**Background**
Short adults who have lost strength or balance need support at wrist height, and most frames stand too high for them. They need a folding walking frame without wheels, open at the rear, for use at home, on wet pavements and on car journeys. Some users lift the whole frame at each step. Others cannot, and walk it forward one side at a time. The maker bends tube and moulds plastics, and will build 50,000 a year.

**Goals**
- Carry a user of 100 kg. Take 1,500 N down, shared by both grips, without permanent set.
- Stand 30 N sideways at a rear foot that catches on furniture, without folding.
- Bring the top of the grips down to 700 mm or lower, and raise them by at least 100 mm in steps of 30 mm or less.
- Work rigid, or let either side be set at least 60 mm ahead of the other. The user changes over without tools.
- Fold after one press by one hand, to 200 mm thick or less at any height setting.
- Need no more than 30 N on any catch.
- Give grips 30 to 45 mm across, for a palm 90 mm wide.

**Constraints**
- Mass: 3 kg or less.
- Overall width 600 mm or less, for narrow doors, and depth 550 mm or less, for small rooms, at any height setting.
- At least 350 mm clear between the grips.
- Floor contacts at least 35 mm across.
- Rain, road salt and wiping with household cleaner must not seize or stain it.
- Factory cost: 20 euros or less.
- The benders hold one radius at a time, so no tube may need two.
- Assembly is by hand in simple jigs, with nothing to adjust on the line.

# The design

## What the weight does to the frame

Each side is an inverted U with a grip on its rail. The feet stand 412 mm apart fore and aft, and the grip's middle is 224 mm behind the front foot. Of 750 N on one grip, the front leg takes 750 × 188/412 = 342 N and the rear leg 408 N.

If I ignore floor friction and any tie between the legs, the rail bends by 342 × 224 = 76,600 N·mm. A 25.4 × 2 mm tube has a section modulus of 798 mm³, so it sees 96 MPa against a proof stress of 170 MPa for 6063-T6. At the tallest setting the feet stand 438 mm apart, and it sees 102 MPa. A full 1,000 N on one grip takes that to 136 MPa. A 1.4 mm wall would save 0.3 kg but reach 181 MPa, and a 22.2 × 2 mm tube 185 MPa. A brace between the legs adds margin.

The legs lean 6° fore and aft and 2° sideways, which puts the feet outside the grips.

## One linkage to fold and to step

Each front leg turns in a sleeve, and a cross tube joins the two sleeves. A top bar hangs on two bolts under the rails, 70 mm behind the leg axes. With the bar locked in length, this is nearly a parallelogram: one side advances and both turn almost alike. With the bar free to shorten, both sides fold inward. One lock therefore serves the whole frame.

| Choice | Taken | Alternative | Why it loses |
|---|---|---|---|
| Side frames | aluminium, 1.09 kg a pair | steel, 1 mm wall | 1.66 kg a pair; the frame would weigh 3.3 kg |
| Folding | sliding bar, one lock | fixed bar, a latch at each side | two presses |
| Bar pivots | 70 mm behind the legs | 100 mm | about 203 mm of slide; the straight tube allows 143 mm |
| Sleeves and cross tube | welded steel | welded aluminium | saves 0.4 kg that the mass limit does not need; welding softens T6 tube, and it costs more |
| Leg extension | 28.6 mm, outside the leg | 21 mm, inside | section modulus 396 instead of 776 mm³ |

## A bowed bar that must not jam

Cross tube and top bar bow forward to leave room for the folded legs. The top bar's sliding part lies 43 mm off the line of its pivots, so every push tries to cock it. It runs on acetal at both ends of a 50 mm guide: the release hood's lip and a glide in the inner tube. It slides up to a friction of 50/(2 × 43) = 0.58; acetal on aluminium has about 0.2 to 0.3.

Folding uses 70 × (sin 91° + sin 74° + 2 sin 2°) = 142 mm of slide. A spring pin in a slot stops the bar 0.5 mm past the locked length, so the button drops in first and the tubes cannot part.

The lock is a 6 mm spring button through both tubes. At the tallest setting, 30 N at a rear foot puts 30 × 438/70 = 188 N in the bar, or 188/(6 × 1.2) = 26 MPa on the outer tube's wall. The release pad rocks on the bar's mouth. Against the button's 10 N it starts at about 10 × 26/33 = 8 N.

## Stepping stops and the rigid mode

A stop pin in each front leg runs in a slot across its sleeve. The slot's edges hold the cross tube at its height, and its ends stop the swing: 10° outward, 93° inward. With the sleeves 435 mm apart, 10° sets one side 435 × sin 10° = 76 mm ahead.

For rigid use, a clip with a 5.9 mm pin moves from the cross tube to each sleeve and pins the leg. Otherwise it stays parked, with its pin in a hole.

Nylon bushes line the ends of the 182 mm sleeves. Their 0.3 mm of play moves a rear foot about 0.3 × 412/182 = 0.7 mm up or down.

## Height

Each extension has six holes at 25.4 mm pitch for an 8 mm spring button, which gives 127 mm of travel along the leg. At the top hole, 56 mm of leg is still inside. The button's straight flank meets only 0.8 mm of the extension's wall, so 408 N gives 408/(8 × 0.8) = 64 MPa.

## Pieces and how they are made

| Piece | Material | Process, and what it asks |
|---|---|---|
| Side frames, side braces, inner and outer bar | aluminium 6063-T6 | bent soft, aged, drilled in jigs, polished, anodised; holes clear of bends |
| Extensions | aluminium 6063-T6 | sawn, drilled, notched, anodised; one row of holes for the button, two small ones for the collar, a half-round notch for the tip's key |
| Cross tube, sleeves | steel S235 | coped, welded, zinc-plated, powder-coated with the sleeves' 6.0 mm pin holes masked; the clips' parking holes drain the plating bath; plastics go on afterwards |
| Bushes, rail saddles | PA6 | moulded; draft, even walls |
| Brace plugs | PA6-GF30 | moulded; pocket for a nut |
| Collars, bar saddles, hood, lever, glide, mode clips | acetal | moulded; draft, and notches to reach the hood's snap pips |
| Stop pins, mode pins, pivot bolts | steel C10C | cold-headed, plated; small heads |
| Curved washers | steel DC01 | pressed from strip, plated |
| Grips | closed-cell nitrile foam | moulded on a core pin; thick walls |
| Tips | natural rubber | compression-moulded; tight socket with a key, tread 6° off square |

At 50,000 frames a year, moulds and heading tools pay for themselves. Spring buttons, the spring pin, screws, nuts, flat washers and tube plugs are bought.

## Building it without adjustment

1. Weld, plate and coat the cross tube with its sleeves; snap on the upper bushes.
2. Blow the grips round the bends over wet cement.
3. Pass each front leg down through its sleeve, add the lower bush, and rivet the stop pin through the slot.
4. Screw the braces between the legs; push in the leg buttons.
5. Build the top bar and bolt it under the rails. Each nut tightens against the bolt's shoulder, which leaves 0.4 mm of end play.
6. Fit tips and collars to the extensions, with each tip's key in its notch, slide these on, and park the mode clips.

## Check against the brief

| Target | Verdict |
|---|---|
| 1,500 N on both grips | to be tested: 102 MPa in the rail without the brace, at the tallest setting; about 105 MPa estimated at the pivot hole's edge with it |
| 30 N at a rear foot | to be tested: 87 MPa where the stop pin bears on the leg, and 940/(8 × 1) = 118 MPa where it bears on the sleeve's steel |
| Grip height | met: about 629 mm at the lowest, 126 mm of rise, 25 mm steps |
| Rigid, or one side 60 mm ahead | met: 76 mm, no tools |
| One press to fold | met with the clips parked; missed when pinned rigid, since both clips must come off first; will the buyer accept that, or pay for a rigid lock freed by the release pad? |
| 200 mm folded at any height | missed at the top: about 160 mm at the lowest hole, about 240 mm at the highest, where the tips meet; the sides must be 20 mm shorter fore and aft, with the grips 15 mm further forward to stay off the bend, and the fold and steadiness tried again; the front feet stand 473 mm apart there, which leaves 473 − (438 − 20) = 55 mm for the 42 mm tips to pass |
| Catches, 30 N | to be tested: estimated 12 N at the pad, 14 N at the legs; no estimate yet for the clips |
| Grips | met: 36 to 39 mm as moulded, about 41 mm at most when stretched; 97 mm between bead crests |
| Mass | met: 2.75 kg |
| Width and depth | width met: 544 mm at the tallest setting; depth met with the sides level, 482 mm, but missed with one side fully ahead, 482 + 473 × sin 10° = 564 mm; the shorter sides bring it to 544 mm, but 0.2 mm of play at the stop pin adds 7 mm, so the sleeves' slots must also stop the outward swing at 9°: 462 + 473 × sin 9° + 7 = 543 mm, with one side still 435 × sin 9° = 68 mm ahead |
| Clear between grips | met: about 390 mm |
| Floor contact | to be tested: the tread is 40 mm flat and level with the leg's 6° lean, but for the 2° of splay the rubber must still give 35 × sin 2° = 1.2 mm |
| Weather and cleaning | missed: the top bar's spring pin is only oiled and would rust, so it must be stainless; to be tested: the masked pin holes would rust as bare steel, so the cross tube and sleeves are zinc-plated under the powder; how long the zinc lasts where the pins rub, how far it reaches inside the tubes, and the rest |
| One radius per tube | met: 64 mm in the side frames, 50 mm in the braces and cross tube, 48 mm in the outer bar, 38 mm in the inner |
| No adjustment | met: drilled holes and simple jigs place the parts, and the pivot nuts tighten against shoulders |
| 20 euros | not costed; stock tube, a steel cross tube and bought buttons serve it, but prices for the pieces and the assembly time must be added up before release |

The shorter sides, the shorter slots and the stainless pin are not in the model yet. They hold up its release, and so do the costing and the buyer's answer on the clips.

I accept these weak spots:
- The stop pin works at a radius of only 14 mm, so 30 N at a foot becomes about 940 N there. A hard kick would mark the leg's hole.
- The top bar is no handle: 500 N at its middle puts 250 × 188/281 = 167 MPa in the inner tube.
- Nothing stops an extension from being pulled right off.
- Pinned rigid, a rear foot still moves 3 mm each way. The locked bar leaves an estimated 10 mm of play between the rear feet.
- The sideways splay leaves the pivots not quite parallel, and their play must absorb it.
- A tread square to its leg would stand on an edge, which can slip on wet pavement, so the treads are 6° off square and a key in each tip stops it turning. One mould serves all four legs, which leaves the 2° of splay to the rubber. Its hold on wet pavement, and the key's, are to be tested.

design.py (build123d, millimetres) builds the pieces and their assembly, and ends with product, the parts list, where each made piece names the folder of its shop programs. Its other words: bodies: what moves as one, the first standing still; joins: how the copies of a body hold; joints: a tree, each at 0 in the pose drawn; after: joints that move first; holds_by: the pair that keeps a setting, or hand, or load; lifted: off the floor for this move; stops: copies that meet at the end of a range; loops: pins that close a linkage; followers: pushed along until they touch; springs: their two ends; order: each copy with the way it comes from, and how far; show: about six seconds of the product at work; set: formed after fitting; comes_out: pulls right out; carries: the load of its use; yearly: how many are made in a year; spec: the ratings, loads, sizes and flows of such a product; aside: pushed off its place meanwhile.

FILE: design.py
"""Folding walking frame with one release, which steps or is pinned rigid."""
import math
from collections import namedtuple

from build123d import *


# Stance: the front feet stand on y = 0
WIDTH, DEPTH, RAIL_Z = 464, 412, 611
LEAN, SPLAY, TOE = 6, 2, 2  # legs fore and aft, sides outward at the foot, sides outward at the rear
# Swing of a side: outward to its slot's end; inward to the top bar while the other side stands open; inward to its slot's
# end, just short of the cross tube, as the other follows; and inward onto the other side
STEP, ALONE, FOLD, SECOND_FOLD = 10, 87, 93, 76

# Tubes
FRAME_D, SLEEVE_D, EXTENSION_D, BRACE_D, OUTER_D, INNER_D = 25.4, 29, 28.6, 22.2, 22.2, 19
WALL, FRAME_WALL, EXTENSION_WALL, CROSS_WALL, SLEEVE_WALL = 1.2, 2, 1.4, 1.5, 1
FRAME_R, BRACE_R, CROSS_R, OUTER_R, INNER_R = 64, 50, 50, 48, 38

# Along a leg, from the tread's outer edge
LEG_END = 46
BUTTON_AT, PITCH, SETTINGS = 76, 25.4, 6
EXTENSION_TOP, BRACE_AT = 229, 253
SLEEVE_AT, SLEEVE_L = 367, 182
SLOT_AT, CROSS_AT, MODE_AT = 394, 460, 490

# Holes and fits
BOLT_D, BOLT_HOLE, BUTTON_HOLE, SLOT_W, LOCK_HOLE, PIN_HOLE, PARK_HOLE, SCREW_HOLE = 6, 6.6, 8.5, 8.7, 6.3, 6, 6.5, 3
PLAY, RUN, SNUG, CLOSE, PRESS = 0.3, 0.2, 0.15, 0.1, 0.08  # on a diameter
PIP_AT, PIP_H, PIP_R, PIP_HOLE, NOTCH_W = 9, 0.4, 2.5, 3.2, 4
COAT = 0.06  # powder on the H-brace
DRAFT = 1

# Bought snap buttons: the tube, the button with its stand above that tube and its edge, then the leaf and its preload in newtons
Snap = namedtuple("Snap", "tube wall d stand edge width thick length preload")
LEG_SNAP = Snap(FRAME_D, FRAME_WALL, 8, 4.2, 3.2, 10, 0.6, 48, 10)
LOCK_SNAP = Snap(INNER_D, WALL, 6, 3.6, 1.5, 8, 0.6, 38, 10)  # flat-topped, so that its straight flank fills the outer bar's wall

# Stop pin, from the leg's axis
STOP_D, STOP_TOP, STOP_DOME, STOP_END_HOLE = 8, 16.5, 2.5, 8.5
RIVET_HOLE, RIVET_BORE, RIVET_FLOOR, RIVET_END, RIVET_SINK, RIVET_ACCESS = 6, 4.3, 9, 12.5, 8.2, 9.5

# Grip, tip, collar and bush
GRIP_Y, GRIP_L, GRIP_D, GRIP_NECK = 224, 118, 39, 36
GRIP_BORE = 23  # as made: it is stretched over the rail
TIP_D, TIP_TOP_D, TIP_H, TIP_FLOOR, TIP_STRETCH = 42, 37, 41, 12, 1
TIP_KEY, TIP_KEY_H = 12, 0.8  # a half-round key in the socket, for a notch in the extension's end
TIP_WASHER = (28.6, 7.1, 1.5)  # fender washer 1/4 x 1-1/8 in, as wide as the extension
CAP_D, CAP_RIM, COLLAR_H, COLLAR_LIP, BUSH_H, BUSH_LIP = 33.5, 0.8, 17, 2, 16.5, 3
SKIRT_L, LIP_RELIEF = 5, 0.4

# Side brace, from the leg's axis
BRACE_END, NUT_SEAT, PLUG_SCREW_AT, PLUG_END = 14.5, 17.5, 30.5, 36
WASHER_D, WASHER_T = 19, 1.21
PILOT, PILOT_END = 2.3, 8.6  # past the plug's axis

# Cross tube and mode clips
CROSS_BOW, CROSS_ANGLE, COPE_EAR, CLIP_AT = 32, 35, 8, 36
CLIP_W, CLIP_BORE, CLIP_T, CLIP_WRAP, CLIP_BEAD = 14.5, 27.6, 1.4, 230, 1.5  # the bore lies between cross tube and sleeve
PIN_D, PIN_L, PIN_TIP, PIN_HEAD, PIN_HEAD_H, PIN_AT = PIN_HOLE - CLOSE, 35, 1.5, 8.2, 2, 16

# Top bar; its bolts lean with the front legs, so that the four pivots fold without binding
PIVOT_BACK, BAR_AT = 70, 588
BAR_ANGLE, BAR_REACH, BAR_TAIL = 66, 48, 18
SADDLE_D, SADDLE_FACE, SADDLE_FLOOR = 20.5, 13.3, 1.8
SADDLE_GAP, PIVOT_HOLE, SPIGOT_D = 0.2, 8, 10.5  # each bar swivels on its bolt's plain body, in the spigots of two saddles
BOLT_BODY, BOLT_HEAD, BOLT_CROWN, BOLT_THREAD = PIVOT_HOLE - CLOSE, 10, 1.2, 11  # M6 end; the head lies in a countersink, not in a pressed dimple
KEY_AF, KEY_DEPTH, NUT_WASHER = 4, 3.2, (12, 6.4, 1.6)
INNER_END, OUTER_END = 19, -26  # from the lock button
GLIDE_HEAD, GLIDE_FLATS, GLIDE_L, GLIDE_BORE = 3, 18.4, 12, 11.5
BAR_PIN_X, BAR_PIN_D, BAR_PIN_L, STROKE = 13, 4, 20, 143  # a pin in the inner bar runs in a slot under the outer, and stops it at the lock
OVERRUN = 0.5  # the slot ends past the lock, so that the button drops in before the pin stops the bar
BAR_SLOT_X, BAR_SLOT_L, BAR_SLOT_W = BAR_PIN_X + (STROKE - OVERRUN) / 2, STROKE + BAR_PIN_D + OVERRUN, 4.8  # the ISO 8752 pin is up to 4.6 across outside its hole
BAR_PIN_TOP = math.sqrt((INNER_D / 2 - WALL) ** 2 - BAR_PIN_D ** 2 / 4)  # driven home against the upper wall
HOOD_X, HOOD_L, HOOD_D = -35, 29, 26.4
HOOD_LAND, NOSE_BORE = 2, 21.2
HOOD_ROWS = [(0, 13), (6, 15.4), (14, 18), (22, 19.5), (HOOD_L, 20)]  # along it, height of its hump
RING_W, RING_TOP, PAD_LIP, LEVER_T, TONGUE_W, HEEL_X, NUB_D = 10, 20.5, 4, 2, 8, -7, 4
TUNNEL_ROWS = [(OUTER_END - LEVER_T - 0.5, TONGUE_W + 0.4, 13.4, 0.5), (-20, 16, 16, 6.5), (HOOD_X + HOOD_L, 20, 18, 8.8)]  # x, width, top, corner
LOCK_PUSH, LEG_PUSH = 3.4, 4.4  # travel of the buttons
RELEASE = math.degrees(math.asin(LOCK_PUSH / -OUTER_END))  # swing of the lever


def sin(degrees):
    return math.sin(math.radians(degrees))


def cos(degrees):
    return math.cos(math.radians(degrees))


def tan(degrees):
    return math.tan(math.radians(degrees))


def point(place, x=0, y=0, z=0):
    return (place * Pos(x, y, z)).position


def way(place, x=0, y=0, z=0):
    return point(place, x, y, z) - place.position


UP = (Align.CENTER, Align.CENTER, Align.MIN)
DOWN = (Align.CENTER, Align.CENTER, Align.MAX)

# In a side frame, z runs up each leg and y points to the other leg
FRONT = Rot(-LEAN, 0, 0)
REAR = Pos(0, DEPTH, 0) * Rot(0, 0, 180) * FRONT
PIVOT = FRONT * Pos(0, PIVOT_BACK, 0)
RAIL_AT = (RAIL_Z + PIVOT_BACK * sin(LEAN)) / cos(LEAN)
BOLT_AT = RAIL_AT + FRAME_D / 2
SHOULDER_AT = BAR_AT - SADDLE_FACE - SADDLE_GAP
TREAD = Pos(0, 0, TIP_D / 2 * tan(LEAN)) * Rot(LEAN, 0, 0)  # on a leg: level fore and aft when the leg leans

# In the product, left then right
LIFT = TIP_D / 2 * (sin(SPLAY) - sin(LEAN) * cos(SPLAY))
SIDES = [Pos(s * WIDTH / 2, 0, LIFT) * Rot(0, 0, -s * TOE) * Rot(0, -s * SPLAY, 0) for s in (-1, 1)]
HINGES = [side * FRONT for side in SIDES]
LEGS = [side * leg for side in SIDES for leg in (FRONT, REAR)]
PIVOTS = [side * PIVOT for side in SIDES]
BAR_ENDS = [pivot * Pos(0, 0, BAR_AT) * Rot(0, 0, turn) for pivot, turn in zip(PIVOTS, (-BAR_ANGLE, 180 + BAR_ANGLE))]
BAR = Pos(0, *tuple(point(BAR_ENDS[0], x=BAR_REACH))[1:])
CROSS = Pos(0, *tuple(point(HINGES[0], z=CROSS_AT))[1:])
CROSS_HALF = point(HINGES[1], z=CROSS_AT).X
CROSS_ENDS = [Pos(-CROSS_HALF, 0, 0) * Rot(0, 0, -CROSS_ANGLE), Pos(CROSS_HALF, 0, 0) * Rot(0, 0, 180 + CROSS_ANGLE)]
COPES = [CROSS.inverse() * hinge * Pos(0, 0, CROSS_AT) for hinge in HINGES]

# Centre lines of the bent tubes
CORNER_AT = RAIL_Z / cos(LEAN)
FRAME_PATH = [point(FRONT, z=LEG_END), point(FRONT, z=CORNER_AT), point(REAR, z=CORNER_AT), point(REAR, z=LEG_END)]
KINK = (DEPTH / 2 - BRACE_AT * sin(LEAN)) / cos(LEAN)
BRACE_PATH = [point(FRONT, 0, BRACE_END, BRACE_AT), point(FRONT, 0, KINK, BRACE_AT), point(REAR, 0, BRACE_END, BRACE_AT)]
CROSS_REACH = CROSS_BOW / sin(CROSS_ANGLE)
CROSS_PATH = [point(CROSS_ENDS[0], COPE_EAR), point(CROSS_ENDS[0], CROSS_REACH), point(CROSS_ENDS[1], CROSS_REACH), point(CROSS_ENDS[1], COPE_EAR)]
INNER_PIVOT, OUTER_PIVOT = [BAR.inverse() * end for end in BAR_ENDS]
INNER_PATH = [point(INNER_PIVOT, -BAR_TAIL), point(INNER_PIVOT, BAR_REACH), Vector(INNER_END, 0, 0)]
OUTER_PATH = [point(OUTER_PIVOT, -BAR_TAIL), point(OUTER_PIVOT, BAR_REACH), Vector(OUTER_END, 0, 0)]

# Drilled holes: a place on the tube's axis with z toward the drill, the diameter, and whether it passes both walls
FORWARD, INWARD, FLIP = Rot(90, 0, 0), Rot(-90, 0, 0), Rot(180, 0, 0)
STOP = FRONT * Pos(0, 0, SLOT_AT)
FRAME_HOLES = [
    *[(leg * Pos(0, 0, BUTTON_AT) * INWARD, BUTTON_HOLE - 0.2, False) for leg in (FRONT, REAR)],
    *[(leg * Pos(0, 0, BRACE_AT) * FORWARD, BOLT_HOLE, True) for leg in (FRONT, REAR)],
    (FRONT * Pos(0, 0, MODE_AT) * FORWARD, PIN_HOLE, True),
    (STOP * INWARD, RIVET_HOLE, True),
    (PIVOT * Pos(0, 0, RAIL_AT), PIVOT_HOLE, True),
]
FRAME_SINKS = {-2: RIVET_SINK, -1: BOLT_HEAD}  # the last two holes are countersunk
EXTENSION_HOLES = [(Pos(0, 0, BUTTON_AT + i * PITCH) * INWARD, BUTTON_HOLE, False) for i in range(SETTINGS)]
EXTENSION_HOLES += [(Pos(0, 0, EXTENSION_TOP - PIP_AT) * INWARD, PIP_HOLE, True), (Pos(0, 0, TIP_FLOOR) * FORWARD, TIP_KEY, False)]  # the last is the tip's notch
BRACE_HOLES = [(leg * Pos(0, PLUG_SCREW_AT, BRACE_AT) * FLIP, SCREW_HOLE, False) for leg in (FRONT, REAR)]
CROSS_HOLES = [(end * Pos(CLIP_AT, 0, 0), PARK_HOLE, True) for end in CROSS_ENDS]
INNER_HOLES = [(INNER_PIVOT, SPIGOT_D, True), (Pos(), LOCK_HOLE - CLOSE, False), (Pos(BAR_PIN_X, 0, 0) * FLIP, BAR_PIN_D, False)]
OUTER_HOLES = [(OUTER_PIVOT, SPIGOT_D, True), (Pos(), LOCK_HOLE, False), (Pos(OUTER_END + PIP_AT, 0, 0) * FORWARD, PIP_HOLE, True)]

# Leg buttons, z through the hole and the leaf up the leg
SNAPS = [leg * Pos(0, 0, BUTTON_AT) * INWARD * Rot(0, 0, 90) for leg in LEGS]

# The slot's ends are drilled round, not square, and seat the stop pin on their whole wall
SLOT_MIDDLE = (FOLD - STEP) / 2
SLOT_END = (FOLD + STEP) / 2 - math.degrees((STOP_END_HOLE - STOP_D) / math.sqrt(SLEEVE_D ** 2 - STOP_END_HOLE ** 2))
SLOT_FLOOR = (SLEEVE_D / 2 - SLEEVE_WALL) * cos(SLOT_END)


def tube(path, radius, d, wall, holes):
    """A length of tube, straight or bent, with its drilled holes."""
    with BuildPart() as part:
        with BuildLine():
            if radius:
                FilletPolyline(*path, radius=radius)
            else:
                Line(*path)
        with BuildSketch(Plane(path[0], z_dir=Vector(path[1]) - Vector(path[0]))):
            Circle(d / 2)
            Circle(d / 2 - wall, mode=Mode.SUBTRACT)
        sweep()
        for place, hole, through in holes:
            with Locations(place):
                Cylinder(hole / 2, 1.5 * d, align=Align.CENTER if through else UP, mode=Mode.SUBTRACT)
    return part.part


def make_side_frame():
    with BuildPart() as frame:
        add(tube(FRAME_PATH, FRAME_R, FRAME_D, FRAME_WALL, FRAME_HOLES))
        for n, d in FRAME_SINKS.items():
            with Locations(FRAME_HOLES[n][0] * Pos(0, 0, (FRAME_D - d) / 2)):
                Cone(0, d, d, align=UP, mode=Mode.SUBTRACT)
    return frame.part


def make_side_brace():
    # The kink is a drawn bend, without a press's dent
    return tube(BRACE_PATH, BRACE_R, BRACE_D, WALL, BRACE_HOLES)


def make_extension():
    return tube([(0, 0, TIP_FLOOR), (0, 0, EXTENSION_TOP)], 0, EXTENSION_D, EXTENSION_WALL, EXTENSION_HOLES)


def make_inner_bar():
    return tube(INNER_PATH, INNER_R, INNER_D, WALL, INNER_HOLES)


def make_outer_bar():
    with BuildPart() as bar:
        add(tube(OUTER_PATH, OUTER_R, OUTER_D, WALL, OUTER_HOLES))
        with BuildSketch(), Locations((BAR_SLOT_X, 0)):  # the bar pin's slot
            SlotOverall(BAR_SLOT_L, BAR_SLOT_W)
        extrude(amount=-OUTER_D, mode=Mode.SUBTRACT)
    return bar.part


def make_bar_glide():
    """Along z from the inner bar's end, where it is pinned; its head runs in the outer bar"""
    with BuildPart() as glide:
        Cylinder((OUTER_D - RUN) / 2 - WALL, GLIDE_HEAD, align=UP)
        fillet(glide.edges().sort_by(Axis.Z)[-1], 0.6)
        Box(GLIDE_FLATS, OUTER_D, GLIDE_HEAD, align=UP, mode=Mode.INTERSECT)  # flats above and below keep the gate off the bore
        with BuildSketch():
            Circle((INNER_D - SNUG) / 2 - WALL)
        extrude(amount=-GLIDE_L, taper=0.5)
        with BuildSketch(Plane.XY.offset(-GLIDE_L)):
            Circle(GLIDE_BORE / 2)
        extrude(amount=GLIDE_L + GLIDE_HEAD, taper=-DRAFT, mode=Mode.SUBTRACT)
        with Locations((0, 0, BAR_PIN_X - INNER_END)):
            Cylinder(BAR_PIN_D / 2, INNER_D, rotation=(0, 90, 0), mode=Mode.SUBTRACT)
    return glide.part


def make_cross_tube():
    with BuildPart() as cross:
        add(tube(CROSS_PATH, CROSS_R, FRAME_D, CROSS_WALL, CROSS_HOLES))
        with Locations(*COPES):
            Cylinder(SLEEVE_D / 2, 2 * FRAME_D, mode=Mode.SUBTRACT)
    return cross.part


def sleeve_holes(side):
    front, slot = Rot(0, 0, -side * SLOT_MIDDLE), Pos(0, 0, SLOT_AT - SLEEVE_AT)
    through = [(PIP_AT, PIP_HOLE), (MODE_AT - SLEEVE_AT, PIN_HOLE), (SLEEVE_L - PIP_AT, PIP_HOLE)]
    return [
        *[(front * Pos(0, 0, z) * FORWARD, d, True) for z, d in through],
        *[(Rot(0, 0, end) * slot * FORWARD, STOP_END_HOLE, False) for end in (-SLOT_END, SLOT_END)],
        (front * slot * INWARD, RIVET_ACCESS, False),  # for the riveting punch
    ]


def make_sleeve(side):
    """side: -1 left, 1 right. The slot faces -y; in the product it runs from the front round to the outside."""
    with BuildPart() as sleeve:
        add(tube([(0, 0, 0), (0, 0, SLEEVE_L)], 0, SLEEVE_D, SLEEVE_WALL, sleeve_holes(side)))
        with Locations(Pos(0, -SLOT_FLOOR, SLOT_AT - SLEEVE_AT) * FORWARD):
            Box(2 * SLEEVE_D, SLOT_W, SLEEVE_D, align=UP, mode=Mode.SUBTRACT)
    return sleeve.part


def stop_pin_outline():
    """The half section of a semi-tubular rivet: through both walls of the leg, its tail flared into the far one's countersink"""
    head, shank, bore, seat = STOP_D / 2, (RIVET_HOLE - CLOSE) / 2, RIVET_BORE / 2, FRAME_D / 2
    root = shank + (FRAME_D - RIVET_SINK) / 2
    flare = RIVET_END - root
    tail = [(bore, -root - 0.3), (bore + flare - 0.3, -RIVET_END), (shank + flare, -RIVET_END), (shank, -root)]
    return [(0, -RIVET_FLOOR), (bore, -RIVET_FLOOR), *tail, (shank, seat), (head, seat), (head, STOP_TOP), (0, STOP_TOP)]


def make_stop_pin(outline=stop_pin_outline()):
    with BuildPart() as pin:
        with BuildSketch(Plane.XZ):
            Polygon(*outline, align=None)
        revolve(axis=Axis.Z)
        fillet(pin.edges().sort_by(Axis.Z)[-1], STOP_DOME)
    return pin.part


def socket(d, depth):
    """The room for a tube's end, from z = 0 down, with two pips that snap into the tube's holes"""
    with BuildPart() as room:
        Cone((d + SNUG) / 2 + depth * tan(0.6), (d + SNUG) / 2, depth, align=DOWN)
        with Locations(*[(0, s * (d / 2 - PIP_H + PIP_R), -PIP_AT) for s in (-1, 1)]):
            Sphere(PIP_R, mode=Mode.SUBTRACT)
    return room.part


def cap(d, height, lip, taper, edge):
    """A ring over a tube's end, which lies on z = 0; its lip bears on the leg inside."""
    with BuildPart() as ring:
        with BuildSketch(Plane.XY.offset(lip - height)):
            Circle(CAP_D / 2)
        extrude(amount=height, taper=taper)
        fillet(ring.edges().sort_by(Axis.Z)[-1], edge)
        fillet(ring.edges().sort_by(Axis.Z)[0], CAP_RIM)
        add(socket(d, height - lip), mode=Mode.SUBTRACT)
        Cylinder((FRAME_D + PLAY) / 2, lip, align=UP, mode=Mode.SUBTRACT)
    return ring.part


def make_bush():
    """Its skirt lines the sleeve's end and is the leg's bearing; its lip is relieved for the frame's bend"""
    bore, seat = (FRAME_D + PLAY) / 2, SLEEVE_D / 2 - SLEEVE_WALL
    with BuildPart() as bush:
        add(cap(SLEEVE_D + 2 * COAT, BUSH_H, BUSH_LIP, 1.5, 2.2))
        Cone(seat - SKIRT_L * tan(0.5), seat, SKIRT_L, align=DOWN)
        with BuildSketch(Plane.XZ):
            Polygon((0, -SKIRT_L), (bore, -SKIRT_L), (bore, 0), (bore + LIP_RELIEF, BUSH_LIP), (0, BUSH_LIP), align=None)
        revolve(axis=Axis.Z, mode=Mode.SUBTRACT)
    return bush.part


def make_collar():
    with BuildPart() as collar:
        add(cap(EXTENSION_D, COLLAR_H, COLLAR_LIP, DRAFT, 1))
        with PolarLocations(FRAME_D / 2 - 1, 12):  # scallops part the lip into pads
            Cylinder(2, COLLAR_LIP, align=UP, mode=Mode.SUBTRACT)
    return collar.part


def make_grip():
    end, bore, bead, neck = GRIP_L / 2, GRIP_BORE / 2, GRIP_D / 2, GRIP_NECK / 2
    with BuildPart() as grip:
        with BuildSketch(Plane.XZ):
            with BuildLine():
                Polyline((bead - 3.5, -end), (bore, -end), (bore, end), (bead - 3.5, end))
                for s in (-1, 1):
                    ThreePointArc((bead - 3.5, s * end), (bead, s * (end - 9)), (neck, s * (end - 18)))
                ThreePointArc((neck, 18 - end), (bead - 0.5, 0), (neck, end - 18))
            make_face()
        revolve(axis=Axis.Z)
    return grip.part


def make_tip():
    """Its tread is level on a leaning leg, and its key keeps it so. The washer is pushed down to the socket's floor after moulding"""
    floor = TIP_FLOOR - TIP_WASHER[2]
    foot, top, socket = TIP_D / 2, TIP_TOP_D / 2, (EXTENSION_D - TIP_STRETCH) / 2
    with BuildPart() as tip:
        with BuildSketch(Plane.XZ):
            with BuildLine():
                Polyline((foot - 0.5, 3), (foot, 2), (foot, 1), (foot - 1, 0), (0, 0), (0, floor), (socket, floor), (socket, TIP_H - 1),
                         (socket + 1, TIP_H), (top - 1, TIP_H), (top, TIP_H - 1), (top, TIP_H - 2), (top - 0.3, TIP_H - 3))
                ThreePointArc((top - 0.3, TIP_H - 3), (foot - 0.4, 0.45 * TIP_H), (foot - 0.5, 3))
            make_face()
        revolve(axis=Axis.Z)
        with Locations(TREAD):
            Box(2 * TIP_D, 2 * TIP_D, TIP_D, align=DOWN, mode=Mode.SUBTRACT)
            Cone(6, 4, 2, align=UP, mode=Mode.SUBTRACT)
            for ring in (10, 15):  # tread rings
                Torus(ring, 1.2, mode=Mode.SUBTRACT)
        with BuildPart():  # the key
            with Locations((0, 0, TIP_FLOOR)):
                Cylinder(socket + 1, TIP_KEY, align=UP)
                Cone(socket - TIP_KEY_H, socket - TIP_KEY_H + TIP_KEY * tan(DRAFT), TIP_KEY, align=UP, mode=Mode.SUBTRACT)
            with Locations(Pos(0, 0, TIP_FLOOR) * FORWARD):
                Cylinder((TIP_KEY + PRESS) / 2, TIP_D, align=UP, mode=Mode.INTERSECT)
    return tip.part

def saddle(d, face, height, lean=0, spigot=0):
    """A flat face on z = 0 and a cored seat for a tube along x, whose axis lies at z = face."""
    with BuildPart() as seat:
        with BuildSketch():
            Circle(SADDLE_D / 2)
        extrude(amount=height, taper=DRAFT)
        with BuildSketch(Plane.XY.offset(SADDLE_FLOOR)):
            Circle(SADDLE_D / 2 - 2.2)
            Circle(PIVOT_HOLE / 2 + 2.2, mode=Mode.SUBTRACT)
        extrude(amount=height, taper=-DRAFT, mode=Mode.SUBTRACT)
        with Locations((0, 0, face)):
            Cylinder(d / 2, 2 * SADDLE_D, rotation=(0, 90 + lean, 0), mode=Mode.SUBTRACT)
        if spigot:  # pressed into the tube, it is the bolt's bush
            Cylinder((SPIGOT_D + PRESS) / 2, spigot, align=UP)
            chamfer(seat.edges().filter_by(GeomType.CIRCLE).filter_by_position(Axis.Z, spigot, spigot), 0.4)
        Hole((BOLT_BODY + RUN) / 2)
    return seat.part


def make_rail_saddle():
    return saddle(FRAME_D, RAIL_AT - BAR_AT - SADDLE_FACE - SADDLE_GAP, 10.5, -LEAN)


def make_inner_saddle():
    return saddle(INNER_D, SADDLE_FACE, 9.5, spigot=8)


def make_outer_saddle():
    return saddle(OUTER_D, SADDLE_FACE, 7.5, spigot=6)

def make_brace_plug():
    """Along z from the axis of the leg, which lies along y."""
    bore = BRACE_D - 2 * WALL
    crest = (bore + PRESS) / 2
    with BuildPart() as plug:
        with BuildSketch(Plane.XY.offset(BRACE_END)):
            Circle(BRACE_D / 2)
        extrude(amount=-7, taper=DRAFT)
        Cylinder(FRAME_D / 2, 2 * BRACE_D, rotation=(90, 0, 0), mode=Mode.SUBTRACT)
        with BuildSketch(Plane.XY.offset(BRACE_END)):
            Circle(8.2)
            with PolarLocations(bore / 4, 6, 30):
                Rectangle(bore / 2, 4)
            Circle((bore - CLOSE) / 2, mode=Mode.INTERSECT)
        extrude(amount=PLUG_END - BRACE_END, taper=0.5)
        with BuildPart():  # a crush bead along each rib is pressed into the brace
            with BuildSketch(Plane.XY.offset(BRACE_END)), PolarLocations(crest - 0.6, 6, 30):
                RegularPolygon(1.2, 3)
            extrude(amount=PLUG_END - BRACE_END, taper=0.5)
            with BuildSketch(Plane.XZ):
                Polygon((0, BRACE_END), (crest, BRACE_END), (crest, PLUG_END - 2), (crest - 0.6, PLUG_END), (0, PLUG_END), align=None)
            revolve(axis=Axis.Z, mode=Mode.INTERSECT)
        with BuildSketch(Plane.XY.offset(NUT_SEAT)):
            RegularPolygon(5.1, 6, major_radius=False)
        extrude(amount=PLUG_END, taper=-0.5, mode=Mode.SUBTRACT)
        Hole(BOLT_HOLE / 2)
        with Locations(Pos(0, -PILOT_END, PLUG_SCREW_AT) * INWARD):  # the screw crosses the pocket and grips both its walls
            Cylinder(PILOT / 2, BRACE_D, align=UP, mode=Mode.SUBTRACT)
    return plug.part


def make_curved_washer():
    with BuildPart() as washer:
        with BuildSketch(Plane.XZ):
            Circle(FRAME_D / 2 + WASHER_T)
            Circle(FRAME_D / 2, mode=Mode.SUBTRACT)
        extrude(amount=WASHER_D, both=True)
        Cylinder(WASHER_D / 2, FRAME_D, align=UP, mode=Mode.INTERSECT)
        Hole(BOLT_HOLE / 2)
    return washer.part


def make_mode_pin():
    """Its head's underside lies on z = 0."""
    with BuildPart() as pin:
        Cylinder(PIN_D / 2, PIN_L, align=DOWN)
        fillet(pin.edges().sort_by(Axis.Z)[0], PIN_TIP)
        Cone(PIN_HEAD / 2, PIN_D / 2, PIN_HEAD_H, align=UP)
    return pin.part


def make_mode_clip():
    """A C along x, open below, moulded round the pin's head. It is parked here; on a sleeve, its pin locks the leg."""
    bore, half, rise, start = CLIP_BORE / 2, CLIP_W / 2, CLIP_W / 2 * tan(DRAFT), 90 - CLIP_WRAP / 2
    top = PIN_AT + PIN_HEAD_H + 2
    with BuildPart() as clip:
        with BuildSketch(Plane.XZ):
            with BuildLine():
                Polyline((0, top), (0, bore - 2), (6.7, bore - 2), (6.2, top - 2.5))
                TangentArc((0, top), (6.2, top - 2.5), tangent=(1, 0))
            make_face()
        revolve(axis=Axis.Z)
        Cylinder(bore + CLIP_T / 2, CLIP_W, rotation=(0, 90, 0), mode=Mode.SUBTRACT)
        with BuildSketch(Plane.XY.rotated((start, 0, 0))):
            Polygon((0, bore), (half, bore + rise), (half, bore + CLIP_T - rise), (0, bore + CLIP_T), (-half, bore + CLIP_T - rise), (-half, bore + rise), align=None)
        revolve(axis=Axis.X, revolution_arc=CLIP_WRAP)
        with BuildSketch(Plane.YZ):  # beads lead it over the tube and catch below its middle
            with PolarLocations(bore + 0.3, 2, start, 2 * CLIP_WRAP):
                Circle(CLIP_BEAD)
        extrude(amount=half, both=True, taper=DRAFT)
        with Locations((0, 0, PIN_AT)):
            add(make_mode_pin(), mode=Mode.SUBTRACT)
    return clip.part


def oval(width, top):
    """A slot-shaped outline round the bar's axis, drawn out up to top."""
    with Locations((0, (top - width / 2) / 2)):
        SlotOverall(top + width / 2, width, rotation=90)


def hood_tunnel():
    """The lever's room under the hump"""
    with BuildPart() as tunnel:
        for x, width, top, corner in TUNNEL_ROWS:
            with BuildSketch(Plane.YZ.offset(x)):
                RectangleRounded(width, top, corner, align=(Align.CENTER, Align.MIN))
        loft(ruled=True)
    return tunnel.part


def make_release_hood():
    """Snapped on the outer bar's mouth: its lip guides the inner bar, and its hump keeps the lever's hook."""
    land = (INNER_D + RUN) / 2
    with BuildPart() as hood:
        for x, top in HOOD_ROWS:
            with BuildSketch(Plane.YZ.offset(HOOD_X + x)):
                oval(HOOD_D - 0.7 * (1 - x / HOOD_L), top)
        loft()
        fillet(hood.faces().sort_by(Axis.X)[0].edges(), 0.6)
        add(hood_tunnel(), mode=Mode.SUBTRACT)
        with Locations(Pos(OUTER_END, 0, 0) * Rot(0, -90, 0)):
            add(socket(OUTER_D, HOOD_X + HOOD_L - OUTER_END), mode=Mode.SUBTRACT)
        with BuildSketch():  # the land on which the inner bar runs, and its lead-in
            Polygon((OUTER_END, 0), (OUTER_END, land), (OUTER_END - HOOD_LAND, land), (HOOD_X, NOSE_BORE / 2), (HOOD_X, 0), align=None)
        revolve(axis=Axis.X, mode=Mode.SUBTRACT)
        with BuildSketch(Plane.YZ.offset(OUTER_END)):  # two notches in the lip let the mould reach the pips
            Rectangle(OUTER_D + PLAY, NOTCH_W)
        extrude(amount=HOOD_X - OUTER_END, taper=-DRAFT, mode=Mode.SUBTRACT)
    return hood.part


def make_release_lever():
    """A ring round the outer bar with a nub over the lock button; its tongue rocks on the bar's mouth."""
    hook, crest, button = OUTER_END - LEVER_T, OUTER_D / 2, INNER_D / 2 + LOCK_SNAP.stand
    sole = {x: crest + (x - OUTER_END) * tan(RELEASE) for x in (HEEL_X, 0, RING_W)}  # pressed, it lies flat on the bar
    with BuildPart() as lever:
        with BuildSketch(Plane.YZ):
            oval(HOOD_D + 0.2, RING_TOP)
            offset(amount=-LEVER_T, mode=Mode.SUBTRACT)
        extrude(amount=RING_W + PAD_LIP, taper=DRAFT)
        with Locations((RING_W, 0, RING_TOP - 3)):  # only the pad on top runs on
            Box(RING_W, 2 * HOOD_D, 2 * HOOD_D, align=(Align.MIN, Align.CENTER, Align.MAX), mode=Mode.SUBTRACT)
        with BuildPart():  # tongue
            with BuildSketch(Plane.XZ):
                Polygon((hook, 8), (OUTER_END - 0.1, 8), (OUTER_END - 0.1, crest), (0, sole[0]), (0, RING_TOP - 0.7),
                        (-1.5, RING_TOP - 0.7), (HEEL_X, sole[HEEL_X] + LEVER_T), (OUTER_END, crest + LEVER_T), (hook, crest + LEVER_T), align=None)
            extrude(amount=TONGUE_W / 2, both=True)
            with BuildSketch():
                Trapezoid(TONGUE_W, -hook, 89.4, rotation=90, align=(Align.CENTER, Align.MIN))
            extrude(amount=RING_TOP, mode=Mode.INTERSECT)
        for x, width in ((0, LEVER_T + 0.4), (RING_W, LEVER_T)):  # a rib under the pad takes the palm's force
            with BuildSketch(Plane.YZ.offset(x)), Locations((0, sole[x])):
                Rectangle(width, RING_TOP - 1 - sole[x], align=(Align.CENTER, Align.MIN))
        loft()
        with Locations(Plane.YZ):
            Cylinder(INNER_D / 2 + 0.5, 2 * HOOD_L, align=DOWN, mode=Mode.SUBTRACT)
        with BuildPart() as nub:
            with Locations((0, 0, button)):
                Cylinder(NUB_D / 2, RING_TOP - 1 - button, align=UP)
            fillet(nub.edges().sort_by(Axis.Z)[0], 1.5)
    return lever.part


def snap_seat(snap):
    """How far from the axis the leaf's edges bear on the tube's bore. They are drawn a little into it, for the leaf's preload."""
    return math.sqrt((snap.tube - 2 * snap.wall) ** 2 - snap.width ** 2) / 2 + 0.2


def make_snap_leaf(snap):
    """The folded leaf of a bought snap button, as fitted in a tube along x"""
    z, flat = snap_seat(snap) - snap.thick / 2, snap.d / 2 + 2
    back = flat + snap.thick / 2 - snap.length
    with BuildPart() as leaf:
        with BuildSketch(Plane.XZ):
            with BuildLine():
                FilletPolyline((flat, z), (-flat, z), (back, 2.4), (back, -2.4), (-flat, -z), (flat, -z), radius=1.8)
            trace(line_width=snap.thick)
        extrude(amount=snap.width / 2, both=True)
    return leaf.part


def make_snap_button(snap):
    with BuildPart() as button:
        with Locations((0, 0, snap_seat(snap))):
            Cylinder(snap.d / 2, snap.tube / 2 + snap.stand - snap_seat(snap), align=UP)
        fillet(button.edges().sort_by(Axis.Z)[-1], snap.edge)
    return button.part


def make_bar_plug(d):
    """Bought: a ribbed plug in a tube that ends on z = 0. Its oversize ribs are drawn as the bore folds them"""
    with BuildPart() as plug:
        Cylinder(d / 2, 2.5, align=UP)
        fillet(plug.edges().sort_by(Axis.Z)[-1], 2)
        Cylinder(d / 2 - WALL - 1.2, 11, align=DOWN)
        with Locations(*[(0, 0, -2.4 * i) for i in range(1, 5)]):
            Cylinder((d + PRESS) / 2 - WALL, 0.9, align=UP)
        Cylinder(d / 2 - WALL - 2.4, 11, align=DOWN, mode=Mode.SUBTRACT)
    return plug.part


def recess(d, top):
    with BuildPart() as cross:
        with BuildSketch(Plane.XY.offset(top)):
            Rectangle(d, d / 5)
            Rectangle(d / 5, d)
        extrude(amount=-0.4 * d)
    return cross.part


def make_pan_screw(d, length, head, height):
    with BuildPart() as screw:
        Cylinder(head / 2, height, align=UP)
        fillet(screw.edges().sort_by(Axis.Z)[-1], 0.55 * height)
        Cylinder(d / 2, length, align=DOWN)
        add(recess(d, height), mode=Mode.SUBTRACT)
    return screw.part


def make_pivot_bolt():
    """A shoulder bolt, with its head's rim on z = 0. The nut draws its washer tight against the shoulder, which sets the end play."""
    head, body, shoulder = BOLT_HEAD / 2, BOLT_BODY / 2, SHOULDER_AT - BOLT_AT
    with BuildPart() as bolt:
        with BuildSketch(Plane.XZ):
            with BuildLine():
                Polyline((0, BOLT_CROWN), (0, shoulder), (body, shoulder), (body, body - head), (head, 0))
                TangentArc((0, BOLT_CROWN), (head, 0), tangent=(1, 0))
            make_face()
        revolve(axis=Axis.Z)
        with Locations((0, 0, shoulder)):
            Cylinder(BOLT_D / 2, BOLT_THREAD, align=DOWN)
        with BuildSketch(Plane.XY.offset(BOLT_CROWN)):
            RegularPolygon(KEY_AF / 2, 6, major_radius=False)
        extrude(amount=-KEY_DEPTH, mode=Mode.SUBTRACT)
    return bolt.part


def make_bar_pin():
    """Bought: a slotted spring pin, ISO 8752, from z = 0 down"""
    with BuildPart() as pin:
        with Locations((0, 0, -BAR_PIN_L / 2)):
            Cylinder(BAR_PIN_D / 2, BAR_PIN_L)
            chamfer(pin.edges().filter_by(GeomType.CIRCLE), 0.75, 0.4)
            Cylinder(BAR_PIN_D / 2 - 0.8, BAR_PIN_L, mode=Mode.SUBTRACT)
        with Locations((0, -BAR_PIN_D / 2, -BAR_PIN_L / 2)):
            Box(0.48, BAR_PIN_D, BAR_PIN_L, mode=Mode.SUBTRACT)
    return pin.part


def make_lock_nut():
    with BuildPart() as nut:
        with BuildSketch():
            RegularPolygon(5, 6, major_radius=False)
        extrude(amount=5.2)
        Cylinder(4.7, 7, align=UP)
        fillet(nut.edges().sort_by(Axis.Z)[-1], 1)
        Hole(BOLT_D / 2)
    return nut.part


def make_flat_washer(outside, hole, thick):
    with BuildPart() as washer:
        Cylinder(outside / 2, thick, align=UP)
        Hole(hole / 2)
    return washer.part


if __name__ == "__main__":
    leaf, stop_pin = make_snap_leaf(LEG_SNAP), make_stop_pin()
    frame, grip, brace, bush, extension, collar, tip = make_side_frame(), make_grip(), make_side_brace(), make_bush(), make_extension(), make_collar(), make_tip()
    snap, plug, washer, nut, tip_washer = make_snap_button(LEG_SNAP), make_brace_plug(), make_curved_washer(), make_lock_nut(), make_flat_washer(*TIP_WASHER)
    clip, pin, rail_saddle, inner_saddle, outer_saddle = make_mode_clip(), make_mode_pin(), make_rail_saddle(), make_inner_saddle(), make_outer_saddle()
    bolt, nut_washer, brace_screw, plug_screw = make_pivot_bolt(), make_flat_washer(*NUT_WASHER), make_pan_screw(BOLT_D, 40, 12, 4.6), make_pan_screw(2.9, 19, 5.5, 2.4)
    seats = [leg * Pos(0, 0, BRACE_AT) for leg in LEGS]
    clips = [CROSS * place * Pos(0, 0, (FRAME_D - CLIP_BORE) / 2) for place, _, _ in CROSS_HOLES]
    assembly = Compound(children=[
        CROSS * make_cross_tube(),  # Cross tube-1
        HINGES[0] * Pos(0, 0, SLEEVE_AT) * Rot(0, 0, -SLOT_MIDDLE) * make_sleeve(-1),  # Left sleeve-1
        HINGES[1] * Pos(0, 0, SLEEVE_AT) * Rot(0, 0, SLOT_MIDDLE) * make_sleeve(1),  # Right sleeve-1
        *[hinge * end * bush for hinge in HINGES for end in (Pos(0, 0, SLEEVE_AT) * FLIP, Pos(0, 0, SLEEVE_AT + SLEEVE_L))],  # Bush
        *[place * clip for place in clips],  # Mode clip
        *[place * Pos(0, 0, PIN_AT) * pin for place in clips],  # Mode pin
        *[side * frame for side in SIDES],  # Side frame
        *[side * Pos(0, GRIP_Y, RAIL_Z) * FORWARD * grip for side in SIDES],  # Grip
        *[side * STOP * FORWARD * stop_pin for side in SIDES],  # Stop pin
        *[side * brace for side in SIDES],  # Side brace
        *[seat * INWARD * plug for seat in seats],  # Brace plug
        *[seat * INWARD * Pos(0, 0, NUT_SEAT) * nut for seat in seats],  # Brace nut
        *[side * place * Pos(0, 0, BRACE_D / 2) * plug_screw for side in SIDES for place, _, _ in BRACE_HOLES],  # Plug screw
        *[seat * FORWARD * washer for seat in seats],  # Curved washer
        *[seat * FORWARD * Pos(0, 0, FRAME_D / 2 + WASHER_T) * brace_screw for seat in seats],  # Brace screw
        *[place * snap for place in SNAPS],  # Leg button
        *[place * leaf for place in SNAPS],  # Leg spring
        *[leg * extension for leg in LEGS],  # Extension
        *[leg * Pos(0, 0, EXTENSION_TOP) * collar for leg in LEGS],  # Collar
        *[leg * tip for leg in LEGS],  # Tip
        *[leg * Pos(0, 0, TIP_FLOOR - TIP_WASHER[2]) * tip_washer for leg in LEGS],  # Tip washer
        BAR * make_inner_bar(),  # Inner bar-1
        BAR * make_outer_bar(),  # Outer bar-1
        BAR * Pos(INNER_END, 0, 0) * Rot(0, 90, 0) * make_bar_glide(),  # Bar glide-1
        BAR * Pos(BAR_PIN_X, 0, BAR_PIN_TOP) * Rot(0, 0, -90) * make_bar_pin(),  # Bar pin-1
        BAR * make_snap_button(LOCK_SNAP),  # Lock button-1
        BAR * make_snap_leaf(LOCK_SNAP),  # Lock spring-1
        BAR * make_release_hood(),  # Release hood-1
        BAR * make_release_lever(),  # Release lever-1
        BAR_ENDS[0] * Plane.ZY.offset(BAR_TAIL).location * make_bar_plug(INNER_D),  # Inner plug-1
        BAR_ENDS[1] * Plane.ZY.offset(BAR_TAIL).location * make_bar_plug(OUTER_D),  # Outer plug-1
        *[pivot * Pos(0, 0, BAR_AT + SADDLE_FACE + SADDLE_GAP) * Rot(0, 0, 90) * rail_saddle for pivot in PIVOTS],  # Rail saddle
        *[BAR_ENDS[0] * turn * Pos(0, 0, -SADDLE_FACE) * inner_saddle for turn in (Pos(), FLIP)],  # Inner saddle
        *[BAR_ENDS[1] * turn * Pos(0, 0, -SADDLE_FACE) * outer_saddle for turn in (Pos(), FLIP)],  # Outer saddle
        *[pivot * Pos(0, 0, BOLT_AT) * bolt for pivot in PIVOTS],  # Pivot bolt
        *[pivot * Pos(0, 0, SHOULDER_AT) * FLIP * nut_washer for pivot in PIVOTS],  # Pivot washer
        *[pivot * Pos(0, 0, SHOULDER_AT - NUT_WASHER[2]) * FLIP * nut for pivot in PIVOTS],  # Pivot nut
    ])

ALUMINIUM, GREY, PAINT = "aluminium 6063-T6", "#8f959f plastic", "#93a9ac paint"  # the paint is powder over zinc plating


def made(folder, material, finish):
    return {"folder": folder, "material": material, "finish": finish}


def snap_unit(name, snap):
    unit = {"bought": f"V-spring push button {snap.d} mm for tube {snap.tube} x {snap.wall}, preload {snap.preload} N", "material": "spring steel", "finish": "zinc steel"}
    return {f"{name} button": unit, f"{name} spring": {**unit, "flexible": True}}


def copies(name, *numbers):
    return [f"{name}-{n}" for n in numbers]


def side_copies(n):
    pairs = ("Brace plug", "Brace nut", "Plug screw", "Curved washer", "Brace screw", "Leg spring")
    singles = ("Side frame", "Grip", "Stop pin", "Side brace", "Rail saddle")
    return [f"{name}-{n}" for name in singles] + [copy for name in pairs for copy in copies(name, 2 * n - 1, 2 * n)]


def bolt_copies(n):
    return [f"Pivot {name}-{n}" for name in ("bolt", "washer", "nut")]


def leaf_spring(copy, place, snap, tube_body, button_body):
    return {"copy": copy, "from": [tube_body, point(place, z=-snap_seat(snap))], "to": [button_body, point(place, z=snap_seat(snap))]}


def put(names, direction, travel):
    return {"put": names, "from": direction, "travel": travel}


def put_snap(name, n, place, depth):
    """A snap button is pushed along its tube, pressed in, until it springs into its hole."""
    return {"put": [f"{name} button-{n}", f"{name} spring-{n}"], "path": [way(place, z=-7), way(place, x=depth + 50)]}


def side_steps(n):
    """One side: the frame goes through its sleeve, the lower bush follows up its leg, and its brace rises between the splayed legs."""
    side, ends = SIDES[n - 1], [(k, LEGS[k - 1]) for k in (2 * n - 1, 2 * n)]
    brace_steps = [{"put": [f"Side brace-{n}"]}]
    for k, leg in ends:
        brace_steps += [{"group": f"plug {k}", "steps": [{"put": [f"Brace plug-{k}"]}, put([f"Brace nut-{k}"], way(leg, y=1), 25)]},
                        put([f"@plug {k}"], way(leg, y=-1), 30), put([f"Plug screw-{k}"], way(leg, z=-1), 15)]
    return [
        {"group": f"frame {n}", "steps": [{"put": [f"Side frame-{n}"]}, {"put": [f"Grip-{n}"], "along": f"Side frame-{n}"}]},
        put([f"Bush-{2 * n}"], way(HINGES[n - 1], z=1), 20),
        put([f"@frame {n}"], way(HINGES[n - 1], z=1), 540),
        put([f"Bush-{2 * n - 1}"], way(HINGES[n - 1], z=-1), SLEEVE_AT),
        put([f"Stop pin-{n}"], way(HINGES[n - 1], y=-1), 35),
        {"group": f"brace {n}", "steps": brace_steps},
        {"put": [f"@brace {n}"], "path": [way(side, z=-100), way(side, x=60 * (2 * n - 3))]},
        *[put([f"{name}-{k}"], way(leg, y=-1), 50) for k, leg in ends for name in ("Curved washer", "Brace screw")],
        *[put_snap("Leg", k, SNAPS[k - 1], BUTTON_AT - LEG_END) for k, _ in ends],
    ]


def leg_steps(k):
    up, down = way(LEGS[k - 1], z=1), way(LEGS[k - 1], z=-1)
    return [
        {"group": f"tip {k}", "steps": [{"put": [f"Tip-{k}"]}, put([f"Tip washer-{k}"], up, 40)]},
        {"group": f"leg {k}", "steps": [{"put": [f"Extension-{k}"]}, put([f"Collar-{k}"], up, 20), put([f"@tip {k}"], down, 40)]},
        {**put([f"@leg {k}"], down, 210), "aside": {f"Leg button-{k}": way(SNAPS[k - 1], z=-LEG_PUSH)}},
    ]


TWO, FOUR = range(1, 3), range(1, 5)
UNLOCKED = {"release": RELEASE}
CARRIER = {k: "left side" if k in TWO else "right side" for k in FOUR}
LEG_AXES = [way(hinge, z=1) for hinge in HINGES]

product = {
    "name": "Folding walking frame",
    "yearly": 50000,

    "pieces": {
        "Side frame": made("side_frame", ALUMINIUM, "polished aluminium"),
        "Side brace": made("side_brace", ALUMINIUM, "polished aluminium"),
        "Inner bar": made("inner_bar", ALUMINIUM, "polished aluminium"),
        "Outer bar": made("outer_bar", ALUMINIUM, "polished aluminium"),
        "Extension": made("extension", ALUMINIUM, "aluminium"),
        "Cross tube": made("cross_tube", "mild steel S235", PAINT),
        "Left sleeve": made("left_sleeve", "mild steel S235", PAINT),
        "Right sleeve": made("right_sleeve", "mild steel S235", PAINT),
        "Bush": made("bush", "PA6", GREY),
        "Collar": made("collar", "acetal (POM)", GREY),
        "Rail saddle": made("rail_saddle", "PA6", GREY),
        "Inner saddle": made("inner_saddle", "acetal (POM)", GREY),
        "Outer saddle": made("outer_saddle", "acetal (POM)", GREY),
        "Release hood": made("release_hood", "acetal (POM)", GREY),
        "Release lever": made("release_lever", "acetal (POM)", GREY),
        "Bar glide": made("bar_glide", "acetal (POM)", GREY),
        "Mode clip": made("mode_clip", "acetal (POM)", GREY),
        "Mode pin": made("mode_pin", "cold-heading steel C10C", "nickel"),
        "Stop pin": {**made("stop_pin", "cold-heading steel C10C", "nickel"), "set": True},
        "Brace plug": made("brace_plug", "PA6-GF30", "#55595e plastic"),
        "Curved washer": made("curved_washer", "steel DC01", "chrome"),
        "Grip": made("grip", "foam", "#3a3d39 foam"),  # closed-cell nitrile foam
        "Tip": made("tip", "rubber NR", "#566066 rubber"),
        "Tip washer": {"bought": "fender washer 1/4 x 1-1/8 in (7.1 x 28.6 x 1.5), zinc steel", "material": "mild steel", "finish": "zinc steel", "grams": 7},
        **snap_unit("Leg", LEG_SNAP), **snap_unit("Lock", LOCK_SNAP),
        "Inner plug": {"bought": "tube end plug for tube dia. 19 x 1-2", "material": "polyethylene", "finish": "#55595e plastic", "grams": 1.4},
        "Outer plug": {"bought": "tube end plug for tube dia. 22 x 1-2", "material": "polyethylene", "finish": "#55595e plastic", "grams": 1.8},
        "Pivot bolt": {**made("pivot_bolt", "cold-heading steel C10C", "zinc steel"),
                       "threads": [{"male": True, "d": BOLT_D, "pitch": 1, "from": [0, 0, SHOULDER_AT - BOLT_AT - 1], "to": [0, 0, SHOULDER_AT - BOLT_AT - BOLT_THREAD]}]},
        "Bar pin": {"bought": "slotted spring pin ISO 8752 4 x 20, heavy duty, 11.24 kN", "material": "spring steel", "finish": "oiled spring steel", "grams": 1.2},
        "Pivot washer": {"bought": "ISO7089 M6"},
        "Pivot nut": {"bought": "ISO7040 M6"},
        "Brace screw": {"bought": "ISO7045 M6x40"},
        "Brace nut": {"bought": "ISO7040 M6"},
        "Plug screw": {"bought": "TAPPING 2.9x19"},
    },

    "bodies": {
        "brace": ["Cross tube-1"],
        "left side": side_copies(1),
        "right side": side_copies(2) + bolt_copies(2),
        "left bolt": bolt_copies(1),
        "inner bar": ["Inner bar-1", "Inner plug-1", "Bar glide-1", "Bar pin-1", "Lock spring-1", *copies("Inner saddle", *TWO)],
        "outer bar": ["Outer bar-1", "Outer plug-1", "Release hood-1", *copies("Outer saddle", *TWO)],
        "lever": ["Release lever-1"],
        "lock button": ["Lock button-1"],
        **{f"leg button {k}": [f"Leg button-{k}"] for k in FOUR},
        **{f"leg {k}": [f"{name}-{k}" for name in ("Extension", "Collar", "Tip", "Tip washer")] for k in FOUR},
    },
    "joins": [
        ["Left sleeve-1", "Cross tube-1", "weld"], ["Right sleeve-1", "Cross tube-1", "weld"],  # TIG fillets all round, their beads not drawn
        *[[f"Bush-{k}", "Left sleeve-1" if k < 3 else "Right sleeve-1", "snap"] for k in FOUR],
        *[[f"Mode clip-{n}", f"Mode pin-{n}", "overmould"] for n in TWO],
        *[[f"Mode clip-{n}", "Cross tube-1", "snap"] for n in TWO],
        *[[f"Stop pin-{n}", f"Side frame-{n}", "stake"] for n in TWO],
        *[[f"Grip-{n}", f"Side frame-{n}", "press"] for n in TWO],  # blown on over a wet film of cement, which sets under its stretch
        *[[f"Brace plug-{k}", f"Side brace-{(k + 1) // 2}", "press"] for k in FOUR],
        *[[f"{bar} saddle-{n}", f"{bar} bar-1", "press"] for bar in ("Inner", "Outer") for n in TWO],
        ["Bar pin-1", "Inner bar-1", "press"], ["Bar pin-1", "Bar glide-1", "press"],
        *[[f"{name}-{k}", f"Extension-{k}", kind] for name, kind in (("Collar", "snap"), ("Tip", "press")) for k in FOUR],  # a tip is stretched on
        *[[f"Tip-{k}", f"Tip washer-{k}", "press"] for k in FOUR],
        ["Release hood-1", "Outer bar-1", "snap"],
        ["Inner plug-1", "Inner bar-1", "press"], ["Outer plug-1", "Outer bar-1", "press"],
    ],
    "springs": [leaf_spring("Lock spring-1", BAR, LOCK_SNAP, "inner bar", "lock button"),
                *[leaf_spring(f"Leg spring-{k}", SNAPS[k - 1], LEG_SNAP, CARRIER[k], f"leg button {k}") for k in FOUR]],
    "joints": [
        # Only folding waits for the release: in stepping, both sides swing at once with the bar locked
        # A side steps outward only as the other steps inward. Alone it folds to ALONE; the other then draws the top bar out of its way
        {"name": "left fold", "type": "hinge", "on": "brace", "moves": "left side", "at": point(HINGES[0], z=CROSS_AT), "axis": -LEG_AXES[0],
         "range": [-STEP, FOLD], "after": {**UNLOCKED, "right fold": STEP}, "holds_by": "hand", "lifted": True},
        {"name": "right fold", "type": "hinge", "on": "brace", "moves": "right side", "at": point(HINGES[1], z=CROSS_AT), "axis": LEG_AXES[1],
         "range": [-STEP, FOLD], "after": {**UNLOCKED, "left fold": STEP}, "holds_by": "hand", "lifted": True},
        {"name": "swivel", "type": "hinge", "on": "left side", "moves": "left bolt", "at": BAR_ENDS[0].position, "axis": LEG_AXES[0]},
        {"name": "rock", "type": "hinge", "on": "left bolt", "moves": "inner bar", "at": BAR_ENDS[0].position, "axis": way(PIVOTS[0], x=1, y=1)},
        {"name": "telescope", "type": "slide", "on": "inner bar", "moves": "outer bar", "at": BAR.position, "axis": [-1, 0, 0],
         "holds_by": ["Lock button-1", "Outer bar-1"]},
        {"name": "release", "type": "hinge", "on": "outer bar", "moves": "lever", "at": point(BAR, OUTER_END, 0, OUTER_D / 2), "axis": [0, 1, 0],
         "range": [0, RELEASE]},
        {"name": "lock", "type": "slide", "on": "inner bar", "moves": "lock button", "at": BAR.position, "axis": [0, 0, -1], "range": [0, LOCK_PUSH]},
        *[{"name": f"button {k}", "type": "slide", "on": CARRIER[k], "moves": f"leg button {k}", "at": place.position, "axis": way(place, z=-1),
           "range": [0, LEG_PUSH]} for k, place in zip(FOUR, SNAPS)],
        *[{"name": f"height {k}", "type": "slide", "on": CARRIER[k], "moves": f"leg {k}", "at": point(LEGS[k - 1], z=EXTENSION_TOP),
           "axis": way(LEGS[k - 1], z=-1), "range": [0, (SETTINGS - 1) * PITCH], "after": {f"button {k}": LEG_PUSH},
           "holds_by": [f"Leg button-{k}", f"Extension-{k}"], "comes_out": True, "lifted": True} for k in FOUR],
    ],
    "followers": [{"joint": "lock", "between": ["Lock button-1", "Release lever-1", "Outer bar-1"], "toward": -1}],
    "loops": [{"between": ["outer bar", "right side"], "type": "ball", "at": BAR_ENDS[1].position, "axis": LEG_AXES[1]}],
    "stops": [
        *[{"joint": f"{side.lower()} fold", "at": end, "between": [f"Stop pin-{n}", f"{side} sleeve-1"]} for n, side in zip(TWO, ("Left", "Right")) for end in (-STEP, FOLD)],
        *[{"joint": f"{side} fold", "at": ALONE, "between": [f"Side frame-{n}", "Outer bar-1"]} for n, side in zip(TWO, ("left", "right"))],
        {"joint": "telescope", "at": -OVERRUN, "between": ["Bar pin-1", "Outer bar-1"]},
    ],
    "order": [
        {"put": ["Cross tube-1"]}, put(["Left sleeve-1"], [-1, 0, 0], 30), put(["Right sleeve-1"], [1, 0, 0], 30),
        *side_steps(1), *side_steps(2),
        {"group": "outer bar", "steps": [
            {"put": ["Outer bar-1"]}, put(["Outer plug-1"], way(BAR_ENDS[1], x=-1), 20), put(["Release lever-1"], [-1, 0, 0], 50)]},
        {"group": "top bar", "steps": [
            {"put": ["Inner bar-1"]}, put(["Inner plug-1"], way(BAR_ENDS[0], x=-1), 20), put(["Release hood-1"], [1, 0, 0], 60),
            put_snap("Lock", 1, BAR, INNER_END), put(["Bar glide-1"], [1, 0, 0], 20),
            {**put(["@outer bar"], [1, 0, 0], 60), "aside": {"Lock button-1": [0, 0, -LOCK_PUSH]}},
            {**put(["Bar pin-1"], [0, 0, -1], 25),  # driven with the bar pushed in, clear of the slot's end
             "aside": {"Lock button-1": [0, 0, -LOCK_PUSH], **{f"{name}-1": [-3, 0, 0] for name in ("Outer bar", "Outer plug", "Release hood", "Release lever")}}},
            *[put([f"{bar} saddle-{n}"], axis * (-1) ** n, 15) for bar, axis in zip(("Inner", "Outer"), LEG_AXES) for n in TWO]]},
        *[put([f"Rail saddle-{n}"], -LEG_AXES[n - 1], 15) for n in TWO],
        {"put": ["@top bar"], "path": [[0, 0, -20], [0, 80, -40], [WIDTH + 50, 0, 0]]},
        *[put([f"Pivot bolt-{n}"], LEG_AXES[n - 1], 80) for n in TWO],
        *[put([f"Pivot {name}-{n}"], -LEG_AXES[n - 1], 15) for n in TWO for name in ("washer", "nut")],
        *[step for k in FOUR for step in leg_steps(k)],
        *[step for n in TWO for step in (
            {"group": f"clip {n}", "steps": [{"put": [f"Mode pin-{n}"]}, put([f"Mode clip-{n}"], [0, 0, 1], 45)]}, put([f"@clip {n}"], [0, 0, 1], 45))],  # pin and clip join in the mould
    ],
    "carries": [{"on": copies("Grip", *TWO), "newtons": 1000}],
    "spec": {"grams": 2750, "size": [535, 455, 630],
             "loads": [{"on": grip, "newtons": 500, "way": [0, 0, -1]} for grip in copies("Grip", *TWO)],
             "work": [{"drive": "release", "by": "hand", "out": "lock", "travel": 3, "newtons": 15}]},
    "show": [
        {"move": {"left fold": STEP, "right fold": -STEP}, "seconds": 0.7},
        {"move": {"left fold": -STEP, "right fold": STEP}, "seconds": 1},
        {"move": {"left fold": 0, "right fold": 0}, "seconds": 0.5},
        {"move": UNLOCKED, "seconds": 0.4},
        {"move": {"left fold": 85, "right fold": 33}, "seconds": 1.2},
        {"move": {"left fold": FOLD, "right fold": SECOND_FOLD}, "seconds": 0.8},
        {"move": {"left fold": 85, "right fold": 33}, "seconds": 0.5},
        {"move": {"left fold": 0, "right fold": 0}, "seconds": 1},
        {"move": {"release": 0, **{f"button {k}": LEG_PUSH for k in FOUR}}, "seconds": 0.3},
        {"move": {f"height {k}": (SETTINGS - 1) * PITCH for k in FOUR}, "seconds": 0.8},
        {"move": {f"button {k}": 0 for k in FOUR}, "seconds": 0.2},
    ],
}
